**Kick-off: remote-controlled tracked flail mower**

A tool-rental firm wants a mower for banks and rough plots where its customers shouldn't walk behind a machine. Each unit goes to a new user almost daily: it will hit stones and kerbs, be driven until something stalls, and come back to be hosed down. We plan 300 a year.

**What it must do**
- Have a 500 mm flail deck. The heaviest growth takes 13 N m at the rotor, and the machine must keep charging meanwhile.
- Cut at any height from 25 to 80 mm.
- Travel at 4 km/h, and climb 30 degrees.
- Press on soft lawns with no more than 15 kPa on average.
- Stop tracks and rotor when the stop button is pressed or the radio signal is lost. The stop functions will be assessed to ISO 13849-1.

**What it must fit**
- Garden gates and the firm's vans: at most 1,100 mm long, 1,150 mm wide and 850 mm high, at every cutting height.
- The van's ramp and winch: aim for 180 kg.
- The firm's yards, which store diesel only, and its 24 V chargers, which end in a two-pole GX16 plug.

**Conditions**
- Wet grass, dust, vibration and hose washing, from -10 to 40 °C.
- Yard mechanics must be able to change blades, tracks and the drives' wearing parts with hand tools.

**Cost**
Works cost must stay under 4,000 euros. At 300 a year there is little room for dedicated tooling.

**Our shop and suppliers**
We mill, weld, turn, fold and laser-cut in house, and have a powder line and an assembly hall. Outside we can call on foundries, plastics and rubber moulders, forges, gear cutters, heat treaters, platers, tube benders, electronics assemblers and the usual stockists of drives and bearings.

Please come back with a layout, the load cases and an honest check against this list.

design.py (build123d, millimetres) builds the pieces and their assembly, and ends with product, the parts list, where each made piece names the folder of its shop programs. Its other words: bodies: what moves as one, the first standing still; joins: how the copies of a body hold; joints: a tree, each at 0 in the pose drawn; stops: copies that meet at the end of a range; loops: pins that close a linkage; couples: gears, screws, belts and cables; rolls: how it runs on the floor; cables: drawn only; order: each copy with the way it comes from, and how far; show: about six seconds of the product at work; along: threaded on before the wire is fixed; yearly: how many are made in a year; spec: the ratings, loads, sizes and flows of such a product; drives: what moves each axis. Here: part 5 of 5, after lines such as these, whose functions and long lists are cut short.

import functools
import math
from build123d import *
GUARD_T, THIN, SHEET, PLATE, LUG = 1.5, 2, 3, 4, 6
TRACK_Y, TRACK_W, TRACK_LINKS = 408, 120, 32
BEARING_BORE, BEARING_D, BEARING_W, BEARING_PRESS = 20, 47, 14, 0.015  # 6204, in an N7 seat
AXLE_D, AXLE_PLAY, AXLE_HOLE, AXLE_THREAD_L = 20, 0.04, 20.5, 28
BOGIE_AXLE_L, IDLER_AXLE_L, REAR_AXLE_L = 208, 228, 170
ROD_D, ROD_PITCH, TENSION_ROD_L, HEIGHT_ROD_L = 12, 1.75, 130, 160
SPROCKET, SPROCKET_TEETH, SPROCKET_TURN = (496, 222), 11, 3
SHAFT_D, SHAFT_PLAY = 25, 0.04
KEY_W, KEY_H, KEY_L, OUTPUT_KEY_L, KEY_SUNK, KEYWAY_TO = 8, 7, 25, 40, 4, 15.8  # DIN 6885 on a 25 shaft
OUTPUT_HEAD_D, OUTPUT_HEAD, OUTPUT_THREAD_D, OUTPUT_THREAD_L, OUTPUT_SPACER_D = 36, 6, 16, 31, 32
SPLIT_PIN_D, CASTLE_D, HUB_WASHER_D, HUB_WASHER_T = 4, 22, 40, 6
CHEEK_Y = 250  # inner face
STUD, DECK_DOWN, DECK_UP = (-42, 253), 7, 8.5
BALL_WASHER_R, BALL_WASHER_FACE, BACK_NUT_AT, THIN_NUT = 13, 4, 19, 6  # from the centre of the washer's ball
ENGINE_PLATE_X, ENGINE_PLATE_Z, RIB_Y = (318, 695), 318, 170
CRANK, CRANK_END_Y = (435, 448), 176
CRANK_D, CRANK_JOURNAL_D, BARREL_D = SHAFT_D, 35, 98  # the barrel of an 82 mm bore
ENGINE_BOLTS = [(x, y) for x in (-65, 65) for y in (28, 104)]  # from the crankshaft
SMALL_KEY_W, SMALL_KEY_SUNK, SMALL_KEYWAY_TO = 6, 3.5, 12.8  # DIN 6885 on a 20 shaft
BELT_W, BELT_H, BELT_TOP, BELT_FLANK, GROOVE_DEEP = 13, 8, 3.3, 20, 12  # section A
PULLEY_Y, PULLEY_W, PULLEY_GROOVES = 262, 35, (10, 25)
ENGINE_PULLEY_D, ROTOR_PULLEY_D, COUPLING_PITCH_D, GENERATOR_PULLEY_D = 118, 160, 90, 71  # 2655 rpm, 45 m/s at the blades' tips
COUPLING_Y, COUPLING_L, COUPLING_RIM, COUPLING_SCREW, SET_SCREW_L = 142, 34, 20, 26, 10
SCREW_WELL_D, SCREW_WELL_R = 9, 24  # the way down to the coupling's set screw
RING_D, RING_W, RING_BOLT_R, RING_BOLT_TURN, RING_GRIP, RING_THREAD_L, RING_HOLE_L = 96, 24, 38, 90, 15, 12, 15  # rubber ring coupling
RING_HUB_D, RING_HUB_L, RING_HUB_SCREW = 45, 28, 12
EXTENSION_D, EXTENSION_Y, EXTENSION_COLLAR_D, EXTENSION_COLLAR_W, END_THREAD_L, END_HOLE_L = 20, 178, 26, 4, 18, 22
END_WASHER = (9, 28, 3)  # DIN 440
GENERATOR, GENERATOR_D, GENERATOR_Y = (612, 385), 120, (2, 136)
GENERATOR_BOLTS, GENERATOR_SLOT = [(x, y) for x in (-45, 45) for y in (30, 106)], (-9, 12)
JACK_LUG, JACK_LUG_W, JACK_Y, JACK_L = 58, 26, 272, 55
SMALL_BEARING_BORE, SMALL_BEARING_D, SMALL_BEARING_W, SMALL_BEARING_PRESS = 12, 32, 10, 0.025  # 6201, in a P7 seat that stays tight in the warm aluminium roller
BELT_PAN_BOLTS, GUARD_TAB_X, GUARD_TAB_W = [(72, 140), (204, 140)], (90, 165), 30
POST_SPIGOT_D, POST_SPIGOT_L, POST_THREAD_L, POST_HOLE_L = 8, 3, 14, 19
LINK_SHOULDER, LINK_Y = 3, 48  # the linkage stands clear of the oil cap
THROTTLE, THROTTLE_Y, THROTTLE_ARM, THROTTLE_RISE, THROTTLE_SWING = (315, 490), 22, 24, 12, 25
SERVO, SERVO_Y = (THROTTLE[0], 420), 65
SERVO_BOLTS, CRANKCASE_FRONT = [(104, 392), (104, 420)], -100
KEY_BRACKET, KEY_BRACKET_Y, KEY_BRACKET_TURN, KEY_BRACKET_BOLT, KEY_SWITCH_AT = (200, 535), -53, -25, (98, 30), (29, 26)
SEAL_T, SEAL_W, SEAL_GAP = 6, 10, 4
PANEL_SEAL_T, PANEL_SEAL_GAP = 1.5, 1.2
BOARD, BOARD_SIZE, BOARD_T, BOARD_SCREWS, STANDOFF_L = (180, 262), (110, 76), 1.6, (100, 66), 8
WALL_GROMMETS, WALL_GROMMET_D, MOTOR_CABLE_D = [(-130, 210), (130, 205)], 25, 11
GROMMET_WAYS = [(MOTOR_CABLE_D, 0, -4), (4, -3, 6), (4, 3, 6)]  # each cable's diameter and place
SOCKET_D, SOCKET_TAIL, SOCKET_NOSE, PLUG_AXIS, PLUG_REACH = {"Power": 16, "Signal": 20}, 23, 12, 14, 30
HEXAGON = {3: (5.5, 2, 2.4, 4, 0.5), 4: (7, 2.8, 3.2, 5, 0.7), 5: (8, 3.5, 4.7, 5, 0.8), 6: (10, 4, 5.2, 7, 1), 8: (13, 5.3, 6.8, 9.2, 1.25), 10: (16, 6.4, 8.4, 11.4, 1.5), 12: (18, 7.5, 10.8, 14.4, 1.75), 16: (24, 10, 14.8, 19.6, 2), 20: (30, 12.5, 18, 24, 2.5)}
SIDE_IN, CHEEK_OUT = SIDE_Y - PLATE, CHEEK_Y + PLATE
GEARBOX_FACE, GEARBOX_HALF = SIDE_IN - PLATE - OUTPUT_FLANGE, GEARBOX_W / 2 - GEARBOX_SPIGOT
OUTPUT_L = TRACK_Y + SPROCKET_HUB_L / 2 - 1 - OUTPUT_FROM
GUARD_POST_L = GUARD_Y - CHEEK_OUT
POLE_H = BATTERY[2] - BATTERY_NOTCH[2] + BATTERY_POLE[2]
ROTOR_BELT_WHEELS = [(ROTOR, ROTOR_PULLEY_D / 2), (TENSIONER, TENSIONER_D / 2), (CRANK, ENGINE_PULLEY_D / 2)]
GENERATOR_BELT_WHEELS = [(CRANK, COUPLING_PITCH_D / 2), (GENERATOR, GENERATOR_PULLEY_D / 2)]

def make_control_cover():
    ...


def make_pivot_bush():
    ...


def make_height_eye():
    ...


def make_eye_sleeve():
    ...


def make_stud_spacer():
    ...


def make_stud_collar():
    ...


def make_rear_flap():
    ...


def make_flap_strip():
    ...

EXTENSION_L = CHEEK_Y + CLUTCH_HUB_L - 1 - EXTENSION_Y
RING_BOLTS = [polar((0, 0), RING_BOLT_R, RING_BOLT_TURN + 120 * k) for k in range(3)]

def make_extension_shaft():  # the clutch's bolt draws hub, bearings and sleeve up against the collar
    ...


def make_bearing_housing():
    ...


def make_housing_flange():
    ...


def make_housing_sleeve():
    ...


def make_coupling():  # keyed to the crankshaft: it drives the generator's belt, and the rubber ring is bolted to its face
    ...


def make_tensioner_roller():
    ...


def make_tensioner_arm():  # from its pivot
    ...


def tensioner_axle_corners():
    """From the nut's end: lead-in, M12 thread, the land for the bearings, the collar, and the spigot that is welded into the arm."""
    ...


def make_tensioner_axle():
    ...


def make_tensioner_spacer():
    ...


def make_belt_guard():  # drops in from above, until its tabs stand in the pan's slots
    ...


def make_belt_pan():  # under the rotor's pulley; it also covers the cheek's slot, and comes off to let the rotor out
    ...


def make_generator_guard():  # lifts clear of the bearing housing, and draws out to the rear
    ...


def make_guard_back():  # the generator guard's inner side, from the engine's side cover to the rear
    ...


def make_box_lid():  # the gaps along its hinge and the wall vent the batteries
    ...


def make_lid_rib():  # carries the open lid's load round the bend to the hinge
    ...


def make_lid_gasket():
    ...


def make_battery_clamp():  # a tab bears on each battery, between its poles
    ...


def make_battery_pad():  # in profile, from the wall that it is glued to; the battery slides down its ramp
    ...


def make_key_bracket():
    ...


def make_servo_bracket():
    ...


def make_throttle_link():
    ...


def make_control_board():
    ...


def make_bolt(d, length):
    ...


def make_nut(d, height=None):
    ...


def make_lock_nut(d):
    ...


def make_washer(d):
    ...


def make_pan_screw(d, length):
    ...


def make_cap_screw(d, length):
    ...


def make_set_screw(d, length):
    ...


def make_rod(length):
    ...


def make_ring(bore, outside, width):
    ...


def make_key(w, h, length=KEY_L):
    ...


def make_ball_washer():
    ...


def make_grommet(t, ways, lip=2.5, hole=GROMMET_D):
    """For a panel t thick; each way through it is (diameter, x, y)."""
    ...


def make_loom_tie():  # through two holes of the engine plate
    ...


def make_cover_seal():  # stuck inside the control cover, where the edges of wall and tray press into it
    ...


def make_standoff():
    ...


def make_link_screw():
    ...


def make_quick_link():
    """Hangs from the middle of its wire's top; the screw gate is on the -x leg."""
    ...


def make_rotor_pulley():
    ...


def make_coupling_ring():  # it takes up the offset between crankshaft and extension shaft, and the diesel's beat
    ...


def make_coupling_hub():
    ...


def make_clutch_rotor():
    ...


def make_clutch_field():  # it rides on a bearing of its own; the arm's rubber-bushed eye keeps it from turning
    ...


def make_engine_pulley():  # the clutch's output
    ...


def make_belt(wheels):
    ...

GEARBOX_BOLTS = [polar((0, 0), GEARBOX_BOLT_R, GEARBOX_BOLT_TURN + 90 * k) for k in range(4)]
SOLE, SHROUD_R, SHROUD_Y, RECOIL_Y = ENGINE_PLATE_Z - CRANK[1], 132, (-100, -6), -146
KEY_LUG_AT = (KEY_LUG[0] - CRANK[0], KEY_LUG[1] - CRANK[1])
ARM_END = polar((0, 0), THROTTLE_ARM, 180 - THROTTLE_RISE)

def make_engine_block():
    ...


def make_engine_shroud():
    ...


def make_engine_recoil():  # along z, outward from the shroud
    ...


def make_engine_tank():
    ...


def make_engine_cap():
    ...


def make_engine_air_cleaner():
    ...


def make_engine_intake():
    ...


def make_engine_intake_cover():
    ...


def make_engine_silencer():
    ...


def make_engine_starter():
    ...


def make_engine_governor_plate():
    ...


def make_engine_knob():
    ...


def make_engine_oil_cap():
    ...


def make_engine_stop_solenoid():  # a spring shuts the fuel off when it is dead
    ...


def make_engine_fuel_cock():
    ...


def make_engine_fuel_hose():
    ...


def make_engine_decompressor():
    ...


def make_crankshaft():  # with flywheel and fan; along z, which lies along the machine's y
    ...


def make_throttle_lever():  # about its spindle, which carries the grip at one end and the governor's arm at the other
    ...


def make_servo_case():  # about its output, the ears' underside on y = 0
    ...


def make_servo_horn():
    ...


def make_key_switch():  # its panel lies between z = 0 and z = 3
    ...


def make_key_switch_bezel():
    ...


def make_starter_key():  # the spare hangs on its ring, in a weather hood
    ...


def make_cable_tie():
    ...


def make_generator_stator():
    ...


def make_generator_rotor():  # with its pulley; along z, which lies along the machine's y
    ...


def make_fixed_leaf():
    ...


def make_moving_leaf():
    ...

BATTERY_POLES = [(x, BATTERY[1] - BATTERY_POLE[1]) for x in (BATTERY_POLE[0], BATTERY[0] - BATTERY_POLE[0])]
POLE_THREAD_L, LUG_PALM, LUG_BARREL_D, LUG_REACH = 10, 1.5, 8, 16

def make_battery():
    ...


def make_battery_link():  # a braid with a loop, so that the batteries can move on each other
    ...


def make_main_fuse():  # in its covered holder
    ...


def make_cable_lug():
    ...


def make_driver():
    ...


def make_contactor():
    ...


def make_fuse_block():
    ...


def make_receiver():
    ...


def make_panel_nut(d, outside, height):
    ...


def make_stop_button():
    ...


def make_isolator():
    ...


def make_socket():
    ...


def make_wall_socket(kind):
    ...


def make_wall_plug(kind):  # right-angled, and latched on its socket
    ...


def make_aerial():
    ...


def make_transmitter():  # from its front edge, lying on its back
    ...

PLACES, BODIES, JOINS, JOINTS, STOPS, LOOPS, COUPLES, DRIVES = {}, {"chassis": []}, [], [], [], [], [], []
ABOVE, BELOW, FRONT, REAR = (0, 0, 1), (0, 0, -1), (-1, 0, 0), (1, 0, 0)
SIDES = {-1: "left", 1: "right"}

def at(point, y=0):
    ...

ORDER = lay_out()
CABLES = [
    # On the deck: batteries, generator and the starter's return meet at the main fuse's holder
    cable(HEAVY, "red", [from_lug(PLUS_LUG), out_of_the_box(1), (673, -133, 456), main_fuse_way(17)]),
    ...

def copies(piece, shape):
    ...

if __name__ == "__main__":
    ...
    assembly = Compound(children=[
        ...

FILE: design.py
        *copies("Belt pan", make_belt_pan()),  # Belt pan
        *copies("Pulley key", make_key(KEY_W, KEY_H)),  # Pulley key
        *copies("Rotor pulley", make_rotor_pulley()),  # Rotor pulley
        *copies("Set screw", make_set_screw(8, SET_SCREW_L)),  # Set screw
        *copies("Rear flap", make_rear_flap()),  # Rear flap
        *copies("Flap strip", make_flap_strip()),  # Flap strip
        *copies("Bolt M6x20", make_bolt(6, 20)),  # Bolt M6x20
        *copies("Lock nut M6", make_lock_nut(6)),  # Lock nut M6
        *copies("Curtain link", make_quick_link()),  # Curtain link
        *copies("Box grommet", make_grommet(THIN, [(15, 0, 0)])),  # Box grommet
        *copies("Cheek grommet", make_grommet(PLATE, [(10, 0, 0)], 1.5)),  # Cheek grommet
        *copies("Screw M5x10", make_pan_screw(5, 10)),  # Screw M5x10
        *copies("Battery pad", make_battery_pad()),  # Battery pad
        *copies("Battery", make_battery()),  # Battery
        *copies("Battery clamp", make_battery_clamp()),  # Battery clamp
        *copies("Bolt M6x10", make_bolt(6, 10)),  # Bolt M6x10
        *copies("Main fuse", make_main_fuse()),  # Main fuse
        *copies("Battery link", make_battery_link()),  # Battery link
        *copies("Cable lug", make_cable_lug()),  # Cable lug
        *copies("Screw M5x8", make_pan_screw(5, 8)),  # Screw M5x8
        *copies("Lid gasket", make_lid_gasket()),  # Lid gasket
        *copies("Box lid", make_box_lid()),  # Box lid
        *copies("Lid rib", make_lid_rib()),  # Lid rib
        *copies("Hinge moving leaf", make_moving_leaf()),  # Hinge moving leaf
        *copies("Hinge fixed leaf", make_fixed_leaf()),  # Hinge fixed leaf
        *copies("Hinge bolt", make_bolt(5, 10)),  # Hinge bolt
        *copies("Bolt M6x12", make_bolt(6, 12)),  # Bolt M6x12
        *copies("Engine block", make_engine_block()),  # Engine block
        *copies("Engine shroud", make_engine_shroud()),  # Engine shroud
        *copies("Engine tank", make_engine_tank()),  # Engine tank
        *copies("Engine air cleaner", make_engine_air_cleaner()),  # Engine air cleaner
        *copies("Engine intake", make_engine_intake()),  # Engine intake
        *copies("Engine intake cover", make_engine_intake_cover()),  # Engine intake cover
        *copies("Engine silencer", make_engine_silencer()),  # Engine silencer
        *copies("Engine starter", make_engine_starter()),  # Engine starter
        *copies("Engine governor plate", make_engine_governor_plate()),  # Engine governor plate
        *copies("Engine knob", make_engine_knob()),  # Engine knob
        *copies("Engine oil cap", make_engine_oil_cap()),  # Engine oil cap
        *copies("Engine stop solenoid", make_engine_stop_solenoid()),  # Engine stop solenoid
        *copies("Engine fuel cock", make_engine_fuel_cock()),  # Engine fuel cock
        *copies("Engine fuel hose", make_engine_fuel_hose()),  # Engine fuel hose
        *copies("Engine decompressor", make_engine_decompressor()),  # Engine decompressor
        *copies("Engine recoil starter", make_engine_recoil()),  # Engine recoil starter
        *copies("Engine tank cap", make_engine_cap()),  # Engine tank cap

        *copies("Engine crankshaft", make_crankshaft()),  # Engine crankshaft
        *copies("Engine throttle lever", make_throttle_lever()),  # Engine throttle lever
        *copies("Servo bracket", make_servo_bracket()),  # Servo bracket
        *copies("Servo", make_servo_case()),  # Servo
        *copies("Servo horn", make_servo_horn()),  # Servo horn
        *copies("Screw M3x10", make_pan_screw(3, 10)),  # Screw M3x10
        *copies("Lock nut M3", make_lock_nut(3)),  # Lock nut M3
        *copies("Throttle link", make_throttle_link()),  # Throttle link
        *copies("Link screw", make_link_screw()),  # Link screw
        *copies("Key bracket", make_key_bracket()),  # Key bracket
        *copies("Key switch", make_key_switch()),  # Key switch
        *copies("Key switch bezel", make_key_switch_bezel()),  # Key switch bezel
        *copies("Starter key", make_starter_key()),  # Starter key
        *copies("Cable tie", make_cable_tie()),  # Cable tie
        *copies("Bolt M8x12", make_bolt(8, 12)),  # Bolt M8x12
        *copies("Coupling key", make_key(SMALL_KEY_W, SMALL_KEY_W)),  # Coupling key
        *copies("Coupling", make_coupling()),  # Coupling
        *copies("Coupling ring", make_coupling_ring()),  # Coupling ring
        *copies("Coupling hub", make_coupling_hub()),  # Coupling hub
        *copies("Cap screw", make_cap_screw(8, 25)),  # Cap screw
        *copies("Bearing housing", make_bearing_housing()),  # Bearing housing
        *copies("Housing flange", make_housing_flange()),  # Housing flange
        *copies("Housing sleeve", make_housing_sleeve()),  # Housing sleeve
        *copies("Shaft bearing outer ring", make_ring(28.8, BEARING_D, BEARING_W)),  # Shaft bearing outer ring
        *copies("Shaft bearing inner ring", make_ring(BEARING_BORE, 28.6, BEARING_W)),  # Shaft bearing inner ring
        *copies("Extension shaft", make_extension_shaft()),  # Extension shaft
        *copies("Washer M10", make_washer(10)),  # Washer M10
        *copies("Bolt M10x25", make_bolt(10, 25)),  # Bolt M10x25
        *copies("Generator rotor", make_generator_rotor()),  # Generator rotor
        *copies("Generator", make_generator_stator()),  # Generator
        *copies("Washer M8", make_washer(8)),  # Washer M8
        *copies("Generator belt", make_belt(GENERATOR_BELT_WHEELS)),  # Generator belt
        *copies("Generator guard", make_generator_guard()),  # Generator guard
        *copies("Guard back", make_guard_back()),  # Guard back
        *copies("Loom tie", make_loom_tie()),  # Loom tie
        *copies("Pivot bush", make_pivot_bush()),  # Pivot bush
        *copies("Bolt M16x45", make_bolt(16, 45)),  # Bolt M16x45
        *copies("Height eye", make_height_eye()),  # Height eye
        *copies("Height rod", make_rod(HEIGHT_ROD_L)),  # Height rod
        *copies("Eye sleeve", make_eye_sleeve()),  # Eye sleeve
        *copies("Back nut", make_nut(ROD_D, THIN_NUT)),  # Back nut
        *copies("Height nut", make_nut(ROD_D)),  # Height nut
        *copies("Ball washer", make_ball_washer()),  # Ball washer
        *copies("Stud spacer", make_stud_spacer()),  # Stud spacer
        *copies("Stud collar", make_stud_collar()),  # Stud collar
        *copies("Clamp stud", make_bolt(AXLE_D, 90)),  # Clamp stud
        *copies("Tensioner roller", make_tensioner_roller()),  # Tensioner roller
        *copies("Tensioner bearing outer ring", make_ring(18.6, SMALL_BEARING_D, SMALL_BEARING_W)),  # Tensioner bearing outer ring
        *copies("Tensioner bearing inner ring", make_ring(SMALL_BEARING_BORE, 18.4, SMALL_BEARING_W)),  # Tensioner bearing inner ring
        *copies("Tensioner spacer", make_tensioner_spacer()),  # Tensioner spacer
        *copies("Tensioner arm", make_tensioner_arm()),  # Tensioner arm
        *copies("Tensioner axle", make_tensioner_axle()),  # Tensioner axle
        *copies("Roller nut", make_nut(SMALL_BEARING_BORE, THIN_NUT)),  # Roller nut
        *copies("Washer M12", make_washer(12)),  # Washer M12
        *copies("Bolt M12x25", make_bolt(12, 25)),  # Bolt M12x25
        *copies("Jack nut", make_nut(10)),  # Jack nut
        *copies("Jack screw", make_bolt(10, JACK_L)),  # Jack screw
        *copies("Engine pulley", make_engine_pulley()),  # Engine pulley
        *copies("Clutch rotor", make_clutch_rotor()),  # Clutch rotor
        *copies("Clutch field", make_clutch_field()),  # Clutch field
        *copies("End washer", make_ring(*END_WASHER)),  # End washer
        *copies("Rotor belt", make_belt(ROTOR_BELT_WHEELS)),  # Rotor belt
        *copies("Belt guard", make_belt_guard()),  # Belt guard
        *copies("Motor grommet", make_grommet(SHEET, GROMMET_WAYS, hole=WALL_GROMMET_D)),  # Motor grommet
        *copies("Power socket seal", make_ring(16, 22, PANEL_SEAL_T)),  # Power socket seal
        *copies("Power socket", make_wall_socket("Power")),  # Power socket
        *copies("Power socket nut", make_panel_nut(16, 19, 4)),  # Power socket nut
        *copies("Power plug", make_wall_plug("Power")),  # Power plug
        *copies("Signal socket seal", make_ring(20, 26, PANEL_SEAL_T)),  # Signal socket seal
        *copies("Signal socket", make_wall_socket("Signal")),  # Signal socket
        *copies("Signal socket nut", make_panel_nut(20, 24, 4)),  # Signal socket nut
        *copies("Signal plug", make_wall_plug("Signal")),  # Signal plug
        *copies("Motor driver", make_driver()),  # Motor driver
        *copies("Screw M5x12", make_pan_screw(5, 12)),  # Screw M5x12
        *copies("Contactor", make_contactor()),  # Contactor
        *copies("Fuse block", make_fuse_block()),  # Fuse block
        *copies("Standoff", make_standoff()),  # Standoff
        *copies("Control board", make_control_board()),  # Control board
        *copies("Screw M3x6", make_pan_screw(3, 6)),  # Screw M3x6
        *copies("Receiver", make_receiver()),  # Receiver
        *copies("Control cover", make_control_cover()),  # Control cover
        *copies("Cover seal", make_cover_seal()),  # Cover seal
        *copies("Stop button seal", make_ring(22, 29, PANEL_SEAL_T)),  # Stop button seal
        *copies("Stop button", make_stop_button()),  # Stop button
        *copies("Stop button nut", make_panel_nut(22, 27, 6)),  # Stop button nut
        *copies("Aerial seal", make_ring(6, 12, PANEL_SEAL_T)),  # Aerial seal
        *copies("Aerial", make_aerial()),  # Aerial
        *copies("Aerial nut", make_panel_nut(6, 8, 2)),  # Aerial nut
        *copies("Isolator seal", make_ring(22, 36, PANEL_SEAL_T)),  # Isolator seal
        *copies("Isolator", make_isolator()),  # Isolator
        *copies("Isolator nut", make_panel_nut(22, 27, 6)),  # Isolator nut
        *copies("Charging socket seal", make_ring(16, 19, PANEL_SEAL_T)),  # Charging socket seal
        *copies("Charging socket", make_socket()),  # Charging socket
        *copies("Charging socket nut", make_panel_nut(16, 19, 3)),  # Charging socket nut
        *copies("Transmitter", make_transmitter()),  # Transmitter
    ])


STEEL, BLACK, ZINC, YELLOW = "mild steel S235", "black paint", "zinc steel", "#c9ab62 paint"
ENGINE = "air-cooled diesel engine 349 cc, 5.5 kW at 3600 rpm, keyed shaft 25, with recoil starter, 24 V starter motor and spring-returned stop solenoid"
GEARMOTOR = "brushless worm gearbox motor 24 V 800 W 3060 rpm, 30:1, hollow shaft 25, with Hall and temperature sensors and 4 N m spring brake"
CLUTCH = f"electromagnetic blade clutch with spring brake, 24 V 24 W, 50 N m, brake 5 N m, bore 20, with A pulley {ENGINE_PULLEY_D}, 2 grooves"
RING_COUPLING = f"rubber ring coupling 40 N m, {RING_D} x {RING_W}, for three M8 screws, with hub, bore 20 with keyway"
WHEEL_BEARING, TENSIONER_BEARING, RACE = "ball bearing 6204-2RS, 20 x 47 x 14", "ball bearing 6201-2RS C3, 12 x 32 x 10", "bearing steel 100Cr6"
SHAFT_BEARING, OUTPUT_BEARING = "ball bearing 6204-2RS C3, 20 x 47 x 14", "ball bearing 6005-2RS C3, 25 x 47 x 12"
UNIT = "four-bolt flange bearing UCF205, sealed, with grub screws"
GENERATOR_NAME = "permanent-magnet generator 24 V 1000 W with A pulley 71; regulator for 27.3 V float, temperature-compensated, with enable input and speed output"
SERVO_NAME = "waterproof digital servo 5 V, 2 N m, with metal horn"
KEY_SWITCH = "starter key switch off-on-start, 24 V 15 A, hole 19, with two keys on a ring"
SWIVEL_NUT = "swivel nut M12 with captive spherical washer"
HINGE_NAME = "butt hinge 60 x 46 x 1.5, steel"
STOP_BUTTON, ISOLATOR_NAME = "mushroom emergency stop switch 24 V 16 A, NC, hole 22, IP65, with plug", "battery isolator switch 24 V 200 A, hole 22"
AERIAL_NAME, SOCKET_NAME = "stub aerial 2.4 GHz on an SMA bulkhead", "panel socket GX16, 2 poles, 7 A"
CONNECTORS = {"Power": "single-pole battery connector 150 A, IP67, keyed: panel socket for hole 16, and latching right-angle plug",
              "Signal": "circular connector, 7 poles, 15 A, IP67, keyed: panel socket for hole 20, and latching right-angle plug"}


def made(finish, *names, material=STEEL, **more):
    return {name: {"folder": name.lower().replace(" ", "_"), "material": material, "finish": finish, **more} for name in names}


def bought(name, finish=None, material=None, grams=None, **more):
    return {key: value for key, value in {"bought": name, "finish": finish, "material": material, "grams": grams, **more}.items() if value}


def thread(male, d, start, end, pitch=None):
    """Between two points, or two heights on the z axis."""
    start, end = [list(p) if isinstance(p, (list, tuple)) else [0, 0, p] for p in (start, end)]
    return {"male": male, "d": d, "pitch": pitch or HEXAGON[d][4], "from": start, "to": end}


def axle_threads(length):
    return [thread(True, AXLE_D, way * (length / 2 - AXLE_THREAD_L), way * length / 2) for way in SIDES]


def panel_part(piece, name, finish, grams, d, pitch, long, nut):
    return {piece: bought(name, finish, "PA6", grams, threads=[thread(True, d, 0, -long, pitch)]),
            f"{piece} seal": bought(name, "black rubber", "rubber EPDM"),
            f"{piece} nut": bought(name, "grey plastic", "PA6", threads=[thread(False, d, 0, -nut, pitch)])}


PULLEY_TAP = thread(False, 8, (0, -SHAFT_D / 2, PULLEY_GROOVES[0]), (0, GROOVE_DEEP - BELT_TOP - ROTOR_PULLEY_D / 2, PULLEY_GROOVES[0]))
ENGINE_TAPS = [thread(False, 10, (x, y, SOLE), (x, y, SOLE + 24)) for x, y in ENGINE_BOLTS] + [thread(False, 6, (CRANKCASE_FRONT, y, z - CRANK[1]), (CRANKCASE_FRONT + 14, y, z - CRANK[1])) for y, z in SERVO_BOLTS]
PIECES = {
    **made(BLACK, "Pan", "Cross tube", "Control tray", "Control cover", "Left side plate", "Right side plate", "Track beam", "Tension lug", "Pivot boss", "Pivot stay", "Gearbox pad"),
    **made(BLACK, "Roller hub", "Roller wheel", "Idler hub", "Idler disc", "Rod eye"),
    **made(BLACK, "Bearing housing", "Housing flange", "Tensioner arm", "Jack lug", "Belt band", "Ear gusset", "Coupling shield", "Plate bearer"),
    **made("aluminium", "Tensioner roller", material="aluminium 6061-T6"),
    **made(BLACK, "Hood", "Plate rib", "Engine plate", "Curtain rail", "Left cheek", "Pivot ring", "Battery box", "Box wall", "Lifting strap", "Box lid", "Lid rib", "Lid stop", "Battery clamp"),
    **made(BLACK, "Belt guard", "Belt pan", "Generator guard", "Guard back", "Flap strip"),
    **made(BLACK, "Right cheek", threads=[thread(False, 6, at(p, CHEEK_Y), at(p, CHEEK_OUT)) for p in BELT_PAN_BOLTS]),
    **made(BLACK, "Tensioner axle", threads=[thread(True, SMALL_BEARING_BORE, tensioner_axle_corners()[2][1], tensioner_axle_corners()[0][1])]),
    **made(BLACK, "Guard post", threads=[thread(False, 8, GUARD_POST_L, GUARD_POST_L - POST_THREAD_L)]),
    **made(BLACK, "Rotor shaft", "Rotor disc", "Rotor tube", "Flail lug"),
    **made("blackened steel", "Roller sleeve", "Road wheel spacer", "Rear roller spacer", "Idler sleeve", "Idler spacer", "Bogie sleeve", "Stud spacer", "Stud collar", "Output spacer", "Tensioner spacer", "Housing sleeve"),
    **made("blackened steel", "Flail bush", "Eye sleeve", material="steel C45"),
    **made("blackened steel", "Coupling", material="steel C45", threads=[thread(False, 8, (0, -SCREW_WELL_R, COUPLING_SCREW), (0, -CRANK_D / 2, COUPLING_SCREW)),
                                                                         *[thread(False, 8, (*p, COUPLING_L), (*p, COUPLING_L - RING_THREAD_L)) for p in RING_BOLTS]]),
    **made("blackened steel", "Extension shaft", material="steel C45", threads=[thread(False, 8, EXTENSION_L, EXTENSION_L - END_THREAD_L)]),
    **made(ZINC, "Bogie axle", material="steel C45", threads=axle_threads(BOGIE_AXLE_L)),
    **made(ZINC, "Idler axle", material="steel C45", threads=axle_threads(IDLER_AXLE_L)),
    **made(ZINC, "Output shaft", material="steel C45", threads=[thread(True, OUTPUT_THREAD_D, OUTPUT_L + 3, OUTPUT_L + OUTPUT_THREAD_L)]),
    **made(ZINC, "Rocker link", "Height eye", "Key bracket", "Servo bracket", "Throttle link"),
    **made("phosphor bronze", "Rocker bush", "Pivot bush", material="phosphor bronze"),
    **made(ZINC, "Sprocket", material="ductile iron"),
    **made("blackened steel", "Flail blade", material="alloy steel 42CrMo4"),
    **made("black rubber", "Rear flap", material="rubber NR"),
    **made("black foam", "Lid gasket", "Battery pad", material="foam"),
    **made("green plastic", "Control board", material="FR4"),
    **made(BLACK, "Gusset", "Nose gusset", material="structural steel S355"),
    **made(BLACK, "Output housing", material="aluminium A356"),
    "Track": bought(f"rubber track {TRACK_W} x 60 x {TRACK_LINKS}, steel cords and drive bars", "black rubber", "rubber", 7500, flexible=True),
    "Wheel bearing outer ring": bought(WHEEL_BEARING, "blackened steel", RACE, 68), "Wheel bearing inner ring": bought(WHEEL_BEARING, "bright steel", RACE, 38),
    "Shaft bearing outer ring": bought(SHAFT_BEARING, "bright steel", RACE, 68), "Shaft bearing inner ring": bought(SHAFT_BEARING, "bright steel", RACE, 38),
    "Output bearing outer ring": bought(OUTPUT_BEARING, "bright steel", RACE, 52), "Output bearing inner ring": bought(OUTPUT_BEARING, "bright steel", RACE, 28),
    "Tensioner bearing outer ring": bought(TENSIONER_BEARING, "bright steel", RACE, 24), "Tensioner bearing inner ring": bought(TENSIONER_BEARING, "bright steel", RACE, 13),
    "Bearing unit": bought(UNIT, BLACK, "cast iron", 640),
    "Bearing unit outer ring": bought(UNIT, "bright steel", "bearing steel 100Cr6 with rubber seals", 105),
    "Bearing unit inner ring": bought(UNIT, "bright steel", "bearing steel 100Cr6", 86),
    "Gearbox": bought(GEARMOTOR, "aluminium", "aluminium A380", 2100, threads=[thread(False, 8, (x, way * GEARBOX_HALF, z), (x, way * (GEARBOX_HALF - 14), z)) for x, z in GEARBOX_BOLTS for way in SIDES]),
    "Worm wheel": bought(GEARMOTOR, "phosphor bronze", "phosphor bronze", 1000), "Worm": bought(GEARMOTOR, "bright steel", "case-hardening steel 16MnCr5", 350),
    "Motor stator": bought(GEARMOTOR, BLACK, "aluminium and copper", 2350), "Motor rotor": bought(GEARMOTOR, "bright steel", "steel", 850), "Motor brake": bought(GEARMOTOR, BLACK, "steel", 500),
    "Engine block": bought(ENGINE, "aluminium", "aluminium A380", 15400, threads=ENGINE_TAPS),
    "Engine shroud": bought(ENGINE, BLACK, "steel DC01", 1300, threads=[thread(False, 8, at(KEY_LUG_AT, KEY_BRACKET_Y), at(KEY_LUG_AT, KEY_BRACKET_Y + 14))]),
    "Engine recoil starter": bought(ENGINE, BLACK, "steel DC01", 900), "Engine tank": bought(ENGINE, BLACK, "steel DC01", 1300), "Engine tank cap": bought(ENGINE, "dark grey plastic", "PA6", 40),
    "Engine air cleaner": bought(ENGINE, BLACK, "steel DC01", 800), "Engine intake": bought(ENGINE, "aluminium", "aluminium A380", 300), "Engine intake cover": bought(ENGINE, YELLOW, "steel DC01", 50),
    "Engine silencer": bought(ENGINE, BLACK, "steel DC01", 1400), "Engine starter": bought(ENGINE, BLACK, "steel", 2400), "Engine governor plate": bought(ENGINE, ZINC, "steel DC01", 150),
    "Engine knob": bought(ENGINE, "black plastic", "PA6", 15), "Engine oil cap": bought(ENGINE, "#c8401e plastic", "PA6", 10),
    "Engine stop solenoid": bought(ENGINE, "dark grey paint", "steel", 120), "Engine fuel cock": bought(ENGINE, "aluminium", "zinc", 60),
    "Engine fuel hose": bought(ENGINE, "black rubber", "rubber NBR", 30), "Engine decompressor": bought(ENGINE, "red paint", "steel DC01", 30), "Engine crankshaft": bought(ENGINE, "bright steel", "steel", 11000),
    "Engine throttle lever": bought(ENGINE, "black plastic", "steel DC01", 70, threads=[thread(False, 3, at(ARM_END, LINK_Y - THROTTLE_Y), at(ARM_END, LINK_Y + 3 - THROTTLE_Y))]),
    "Generator": bought(GENERATOR_NAME, "aluminium", "aluminium A380", 3200, threads=[thread(False, 8, (x, y, ENGINE_PLATE_Z - GENERATOR[1]), (x, y, ENGINE_PLATE_Z - GENERATOR[1] + 18)) for x, y in GENERATOR_BOLTS]),
    "Generator rotor": bought(GENERATOR_NAME, "bright steel", "steel", 2300),
    "Rotor pulley": bought(f"V-belt pulley A, 2 grooves, pitch diameter {ROTOR_PULLEY_D}, bore 25 with keyway", "blackened steel", "cast iron", 2900, threads=[PULLEY_TAP]),
    "Engine pulley": bought(CLUTCH, "blackened steel", "steel", 1300), "Clutch rotor": bought(CLUTCH, "bright steel", "steel", 350), "Clutch field": bought(CLUTCH, BLACK, "steel and copper", 750),
    "Coupling ring": bought(RING_COUPLING, "black rubber", "aluminium inserts bonded in NR", 210),
    "Coupling hub": bought(RING_COUPLING, "blackened steel", "steel C45", 270, threads=[thread(False, 8, (0, -EXTENSION_D / 2, RING_HUB_SCREW), (0, -RING_HUB_D / 2, RING_HUB_SCREW))]),
    "Rotor belt": bought("V-belt A, 13 x 8, inside length 1160", "black rubber", "rubber", 122, flexible=True),
    "Generator belt": bought("link V-belt A, 13 x 8, made up to 630 long", "black rubber", "TPU", 66, flexible=True),
    "Servo": bought(SERVO_NAME, "black plastic", "PA6-GF30", 59), "Servo horn": bought(SERVO_NAME, "aluminium", "aluminium", 4, threads=[thread(False, 3, at(ARM_END, LINK_Y - SERVO_Y), at(ARM_END, LINK_Y + 3 - SERVO_Y))]),
    "Key switch": bought(KEY_SWITCH, "black plastic", "PA6", 70, threads=[thread(True, 19, 0, 26, 1)]),
    "Key switch bezel": bought(KEY_SWITCH, "black plastic", "PA6", 15, threads=[thread(False, 19, SHEET, 24, 1)]), "Starter key": bought(KEY_SWITCH, "black plastic", "brass", 20),
    "Cable tie": bought("cable tie 3.6 x 300, nylon, 180 N", "white plastic", "PA6", 1, flexible=True),
    "Loom tie": bought("cable tie 3.6 x 140, nylon, 180 N", "black plastic", "PA6", 1, flexible=True),
    "Battery": bought("sealed lead-acid battery 12 V 20 Ah, 181 x 77 x 167, M5 poles", "dark grey plastic", "ABS", 6000, threads=[thread(False, 5, (*p, POLE_H), (*p, POLE_H - POLE_THREAD_L)) for p in BATTERY_POLES]),
    "Main fuse": bought("covered holder with bolt-down fuses MIDI 32 V, 125 A and 50 A, and an insulated minus stud", "black plastic", "PA6", 110),
    "Battery link": bought("flexible copper braid 25 mm2, looped, with pressed ends, M5 holes 30 apart", "copper", "copper", 8), "Cable lug": bought("crimped cable lug 16 mm2, M5", "copper", "copper", 6),
    "Motor driver": bought("dual brushless motor driver 24 V, 2 x 40 A, 2 x 70 A peak, with Hall, motor temperature and pulse inputs", "aluminium", "aluminium", 750),
    "Contactor": bought("DC contactor 24 V 200 A, coil 0.3 A", "black plastic", "PA6", 400), "Fuse block": bought("covered fuse block 32 V, two separate ways, with blade fuses 5 A and 15 A", "black plastic", "PA6", 70),
    "Receiver": bought("radio receiver 2.4 GHz, 6 channels on one serial line, 5 V, with fail-safe", "black plastic", "ABS", 15),
    "Transmitter": bought("radio transmitter 2.4 GHz, 6 channels, with 4 AA cells", "white plastic", "ABS", 520),
    **panel_part("Stop button", STOP_BUTTON, "red plastic", 56, 22, 1.5, 13, 6), **panel_part("Isolator", ISOLATOR_NAME, "red plastic", 140, 22, 1.5, 14, 6),
    **panel_part("Aerial", AERIAL_NAME, "black plastic", 12, 6, 0.75, 10, 2), **panel_part("Charging socket", SOCKET_NAME, "chrome", 12, 16, 1, 14, 3),
    "Hinge fixed leaf": bought(HINGE_NAME, YELLOW, STEEL, 22), "Hinge moving leaf": bought(HINGE_NAME, YELLOW, STEEL, 18),
    "Box grommet": bought("rubber grommet for a 20 mm hole, 20 x 15, 2 mm panel", "black rubber", "rubber", 2, flexible=True),
    "Cheek grommet": bought("rubber grommet for a 20 mm hole, 20 x 10, 4 mm panel", "black rubber", "rubber", 3, flexible=True),
    "Motor grommet": bought(f"sealing grommet for a {WALL_GROMMET_D} mm hole, 3 mm panel, for cables of {', '.join(str(way[0]) for way in GROMMET_WAYS)}", "black rubber", "rubber EPDM", 4, flexible=True),
    **{piece: entry for kind, name in CONNECTORS.items() for piece, entry in panel_part(f"{kind} socket", name, "black plastic", 20, SOCKET_D[kind], 1, 12, 4).items()},
    **{f"{kind} plug": bought(name, "black plastic", "PA6", 25) for kind, name in CONNECTORS.items()},
    "Cover seal": bought(f"self-adhesive closed-cell foam strip {SEAL_W} x {SEAL_T}, EPDM", "black foam", "foam", 6, flexible=True),
    "Curtain link": bought("long quick link 5 mm with screw gate", ZINC, STEEL, 24),
    "Output key": bought("feather key 8 x 7 x 40, round ends, DIN 6885", "bright steel", "steel C45", 17),
    "Sprocket key": bought("square-ended parallel key DIN6885 B 8 x 7 x 25, steel C45", "bright steel", "steel C45", 11),
    "Pulley key": bought("feather key 8 x 7 x 25, round ends, DIN 6885", "bright steel", "steel C45", 10), "Coupling key": bought("feather key 6 x 6 x 25, round ends, DIN 6885", "bright steel", "steel C45", 7),
    "Rear axle": bought(f"hexagon bolt ISO4014 M20x{REAR_AXLE_L}, 8.8", "blackened steel", "bolt steel 23MnB4", 490, threads=[thread(True, AXLE_D, 52 - REAR_AXLE_L, -REAR_AXLE_L)]),
    "Hub washer": bought(f"heavy washer DIN7349 17 x {HUB_WASHER_D} x {HUB_WASHER_T}", YELLOW, STEEL, 48),
    "End washer": bought("large washer DIN440 9 x 28 x 3", ZINC, STEEL, 13),
    "Castle nut": bought("castle nut DIN935 M16", YELLOW, STEEL, 38, threads=[thread(False, 16, 0, 13)]),
    "Split pin": bought("split pin ISO1234 4 x 32, legs opened", ZINC, STEEL, 3, set=True),
    "Height nut": bought(SWIVEL_NUT, YELLOW, STEEL, 14, threads=[thread(False, ROD_D, 0, HEXAGON[ROD_D][2])]), "Ball washer": bought(SWIVEL_NUT, YELLOW, STEEL, 10),
    "Link screw": bought(f"shoulder screw 4 x {LINK_SHOULDER}, M3", "bright steel", "stainless steel 304", 1, threads=[thread(True, 3, 0, -3)]),
    "Standoff": bought("brass board spacer M3 x 8, stud 6", "brass", "brass", 2, threads=[thread(True, 3, -0.75, -6), thread(False, 3, STANDOFF_L, 2)]),
    "Clamp stud": bought("ISO4017 M20x90", ZINC), "Clamp nut": bought("ISO4032 M20", YELLOW), "Axle lock nut": bought("ISO10511 M20", YELLOW),
    # Both kinds of rod are bought bare, and coated after they are welded to their eyes
    "Tension rod": bought(f"ROD M12x{TENSION_ROD_L}", "blackened steel"), "Height rod": bought(f"ROD M12x{HEIGHT_ROD_L}", ZINC),
    "Adjusting nut": bought("ISO4032 M12", YELLOW), "Back nut": bought("ISO4035 M12", YELLOW),
    "Jack screw": bought(f"ISO4017 M10x{JACK_L}", ZINC), "Jack nut": bought("ISO4032 M10", ZINC), "Roller nut": bought("ISO4035 M12", ZINC), "Cap screw": bought("ISO4762 M8x25"),
    "Hinge bolt": bought("ISO4017 M5x10", YELLOW), **{f"Weld nut M{d}": bought(f"ISO4032 M{d}") for d in (5, 6, 8, 10, 12)}, "Set screw": bought(f"ISO4026 M8x{SET_SCREW_L}"),
    **{name: bought(f"{standard} {name.split()[-1]}", finish) for name in PLACES
       for kind, standard, finish in (("Bolt", "ISO4017", ZINC), ("Screw", "ISO7045", ZINC), ("Washer", "ISO7089", YELLOW), ("Lock nut", "ISO10511", ZINC)) if name.startswith(f"{kind} M")},
}

product = {
    "name": "Remote-controlled tracked flail mower",
    "yearly": 300,
    # The M20 clamp nuts are tightened to 120 N m, 30 kN each, and the castle nuts to 80 N m and on to the next slot. Every other screw that has no nylon insert or split pin is set with thread-locker,
    # which also seals the screws of the control housing; the lid's screw is only tightened on its stop.
    "pieces": PIECES, "bodies": BODIES, "joins": JOINS, "joints": JOINTS, "stops": STOPS, "loops": LOOPS, "couples": COUPLES, "drives": DRIVES,
    "rolls": {"along": FRONT, "wheels": []},
    # Supply: two 12 V 20 Ah batteries in series. At the main fuse's holder the generator (35 A, fused at 50 A) joins them on their own side of the 125 A fuse,
    #   so it never runs without them. It holds their float voltage of 27.3 V, at which they limit their own charging current.
    #   Main rail, 24 V, 16 mm2: plug, isolator, contactor; behind the contactor, the driver (2 x 40 A rated, 132 A for seconds) and the starter motor (90 A).
    #   The charging socket joins ahead of the isolator, by the fuse block's 5 A way.
    #   Control rail, 24 V, 1.5 mm2: from behind the isolator through the 15 A way and the stop button to the key switch (red lead).
    #     At ON and START its black lead feeds the board (5 A fuse); at START its yellow lead pulls the starter's solenoid (9 A).
    #     A MOSFET on the board switches each coil: contactor (0.3 A), both brakes (0.5 A each), fuel solenoid (0.8 A), blade clutch (1 A).
    #     So the stop button, the key at OFF or a lost signal cuts drives and starter, sets the track brakes, brakes the rotor and stops the engine.
    #     The clutch takes hold only when the engine is up to speed and the transmitter's switch goes from off to on; the rotor stands while the engine is started.
    #   5 V rail, 3 A, from the board's converter: receiver, processor, throttle servo.
    #   A reversed battery drives the board's suppressor diode forward, which blows its fuse; the contactor then never closes.
    # Each track motor has three phases (3 x 6 mm2) and a Hall and temperature cable to its channel of the driver, and a brake cable to the board.
    # The board mixes the receiver's channels into two pulse signals for the driver and one for the servo, and reads the engine's speed from the generator.
    #   Straight up 30 degrees the generator alone gives 1.6 km/h; the batteries give the rest, and the board slows the tracks when they sink below 24 V.
    "cables": CABLES,
    "order": ORDER,
    "show": [{"move": {"deck": -DECK_DOWN + 1}, "seconds": 1},
             {"move": {"servo": THROTTLE_SWING, "crankshaft": 360}, "seconds": 0.8},
             {"move": {"left sprocket": 360, "right sprocket": 360, "roll": SPROCKET_TEETH * 60, "crankshaft": 1620}, "seconds": 2.2, "steady": True},
             {"move": {"left sprocket": 180, "right sprocket": 180, "roll": SPROCKET_TEETH * 30, "servo": 0, "crankshaft": 2160}, "seconds": 1.2},
             {"move": {"deck": 0}, "seconds": 0.8}],
    "spec": {"grams": 180000, "volts": 24,
             "loads": [{"joint": f"{name} sprocket", "newton_metres": 60} for name in SIDES.values()] + [{"joint": "rotor", "newton_metres": 13}]},
}
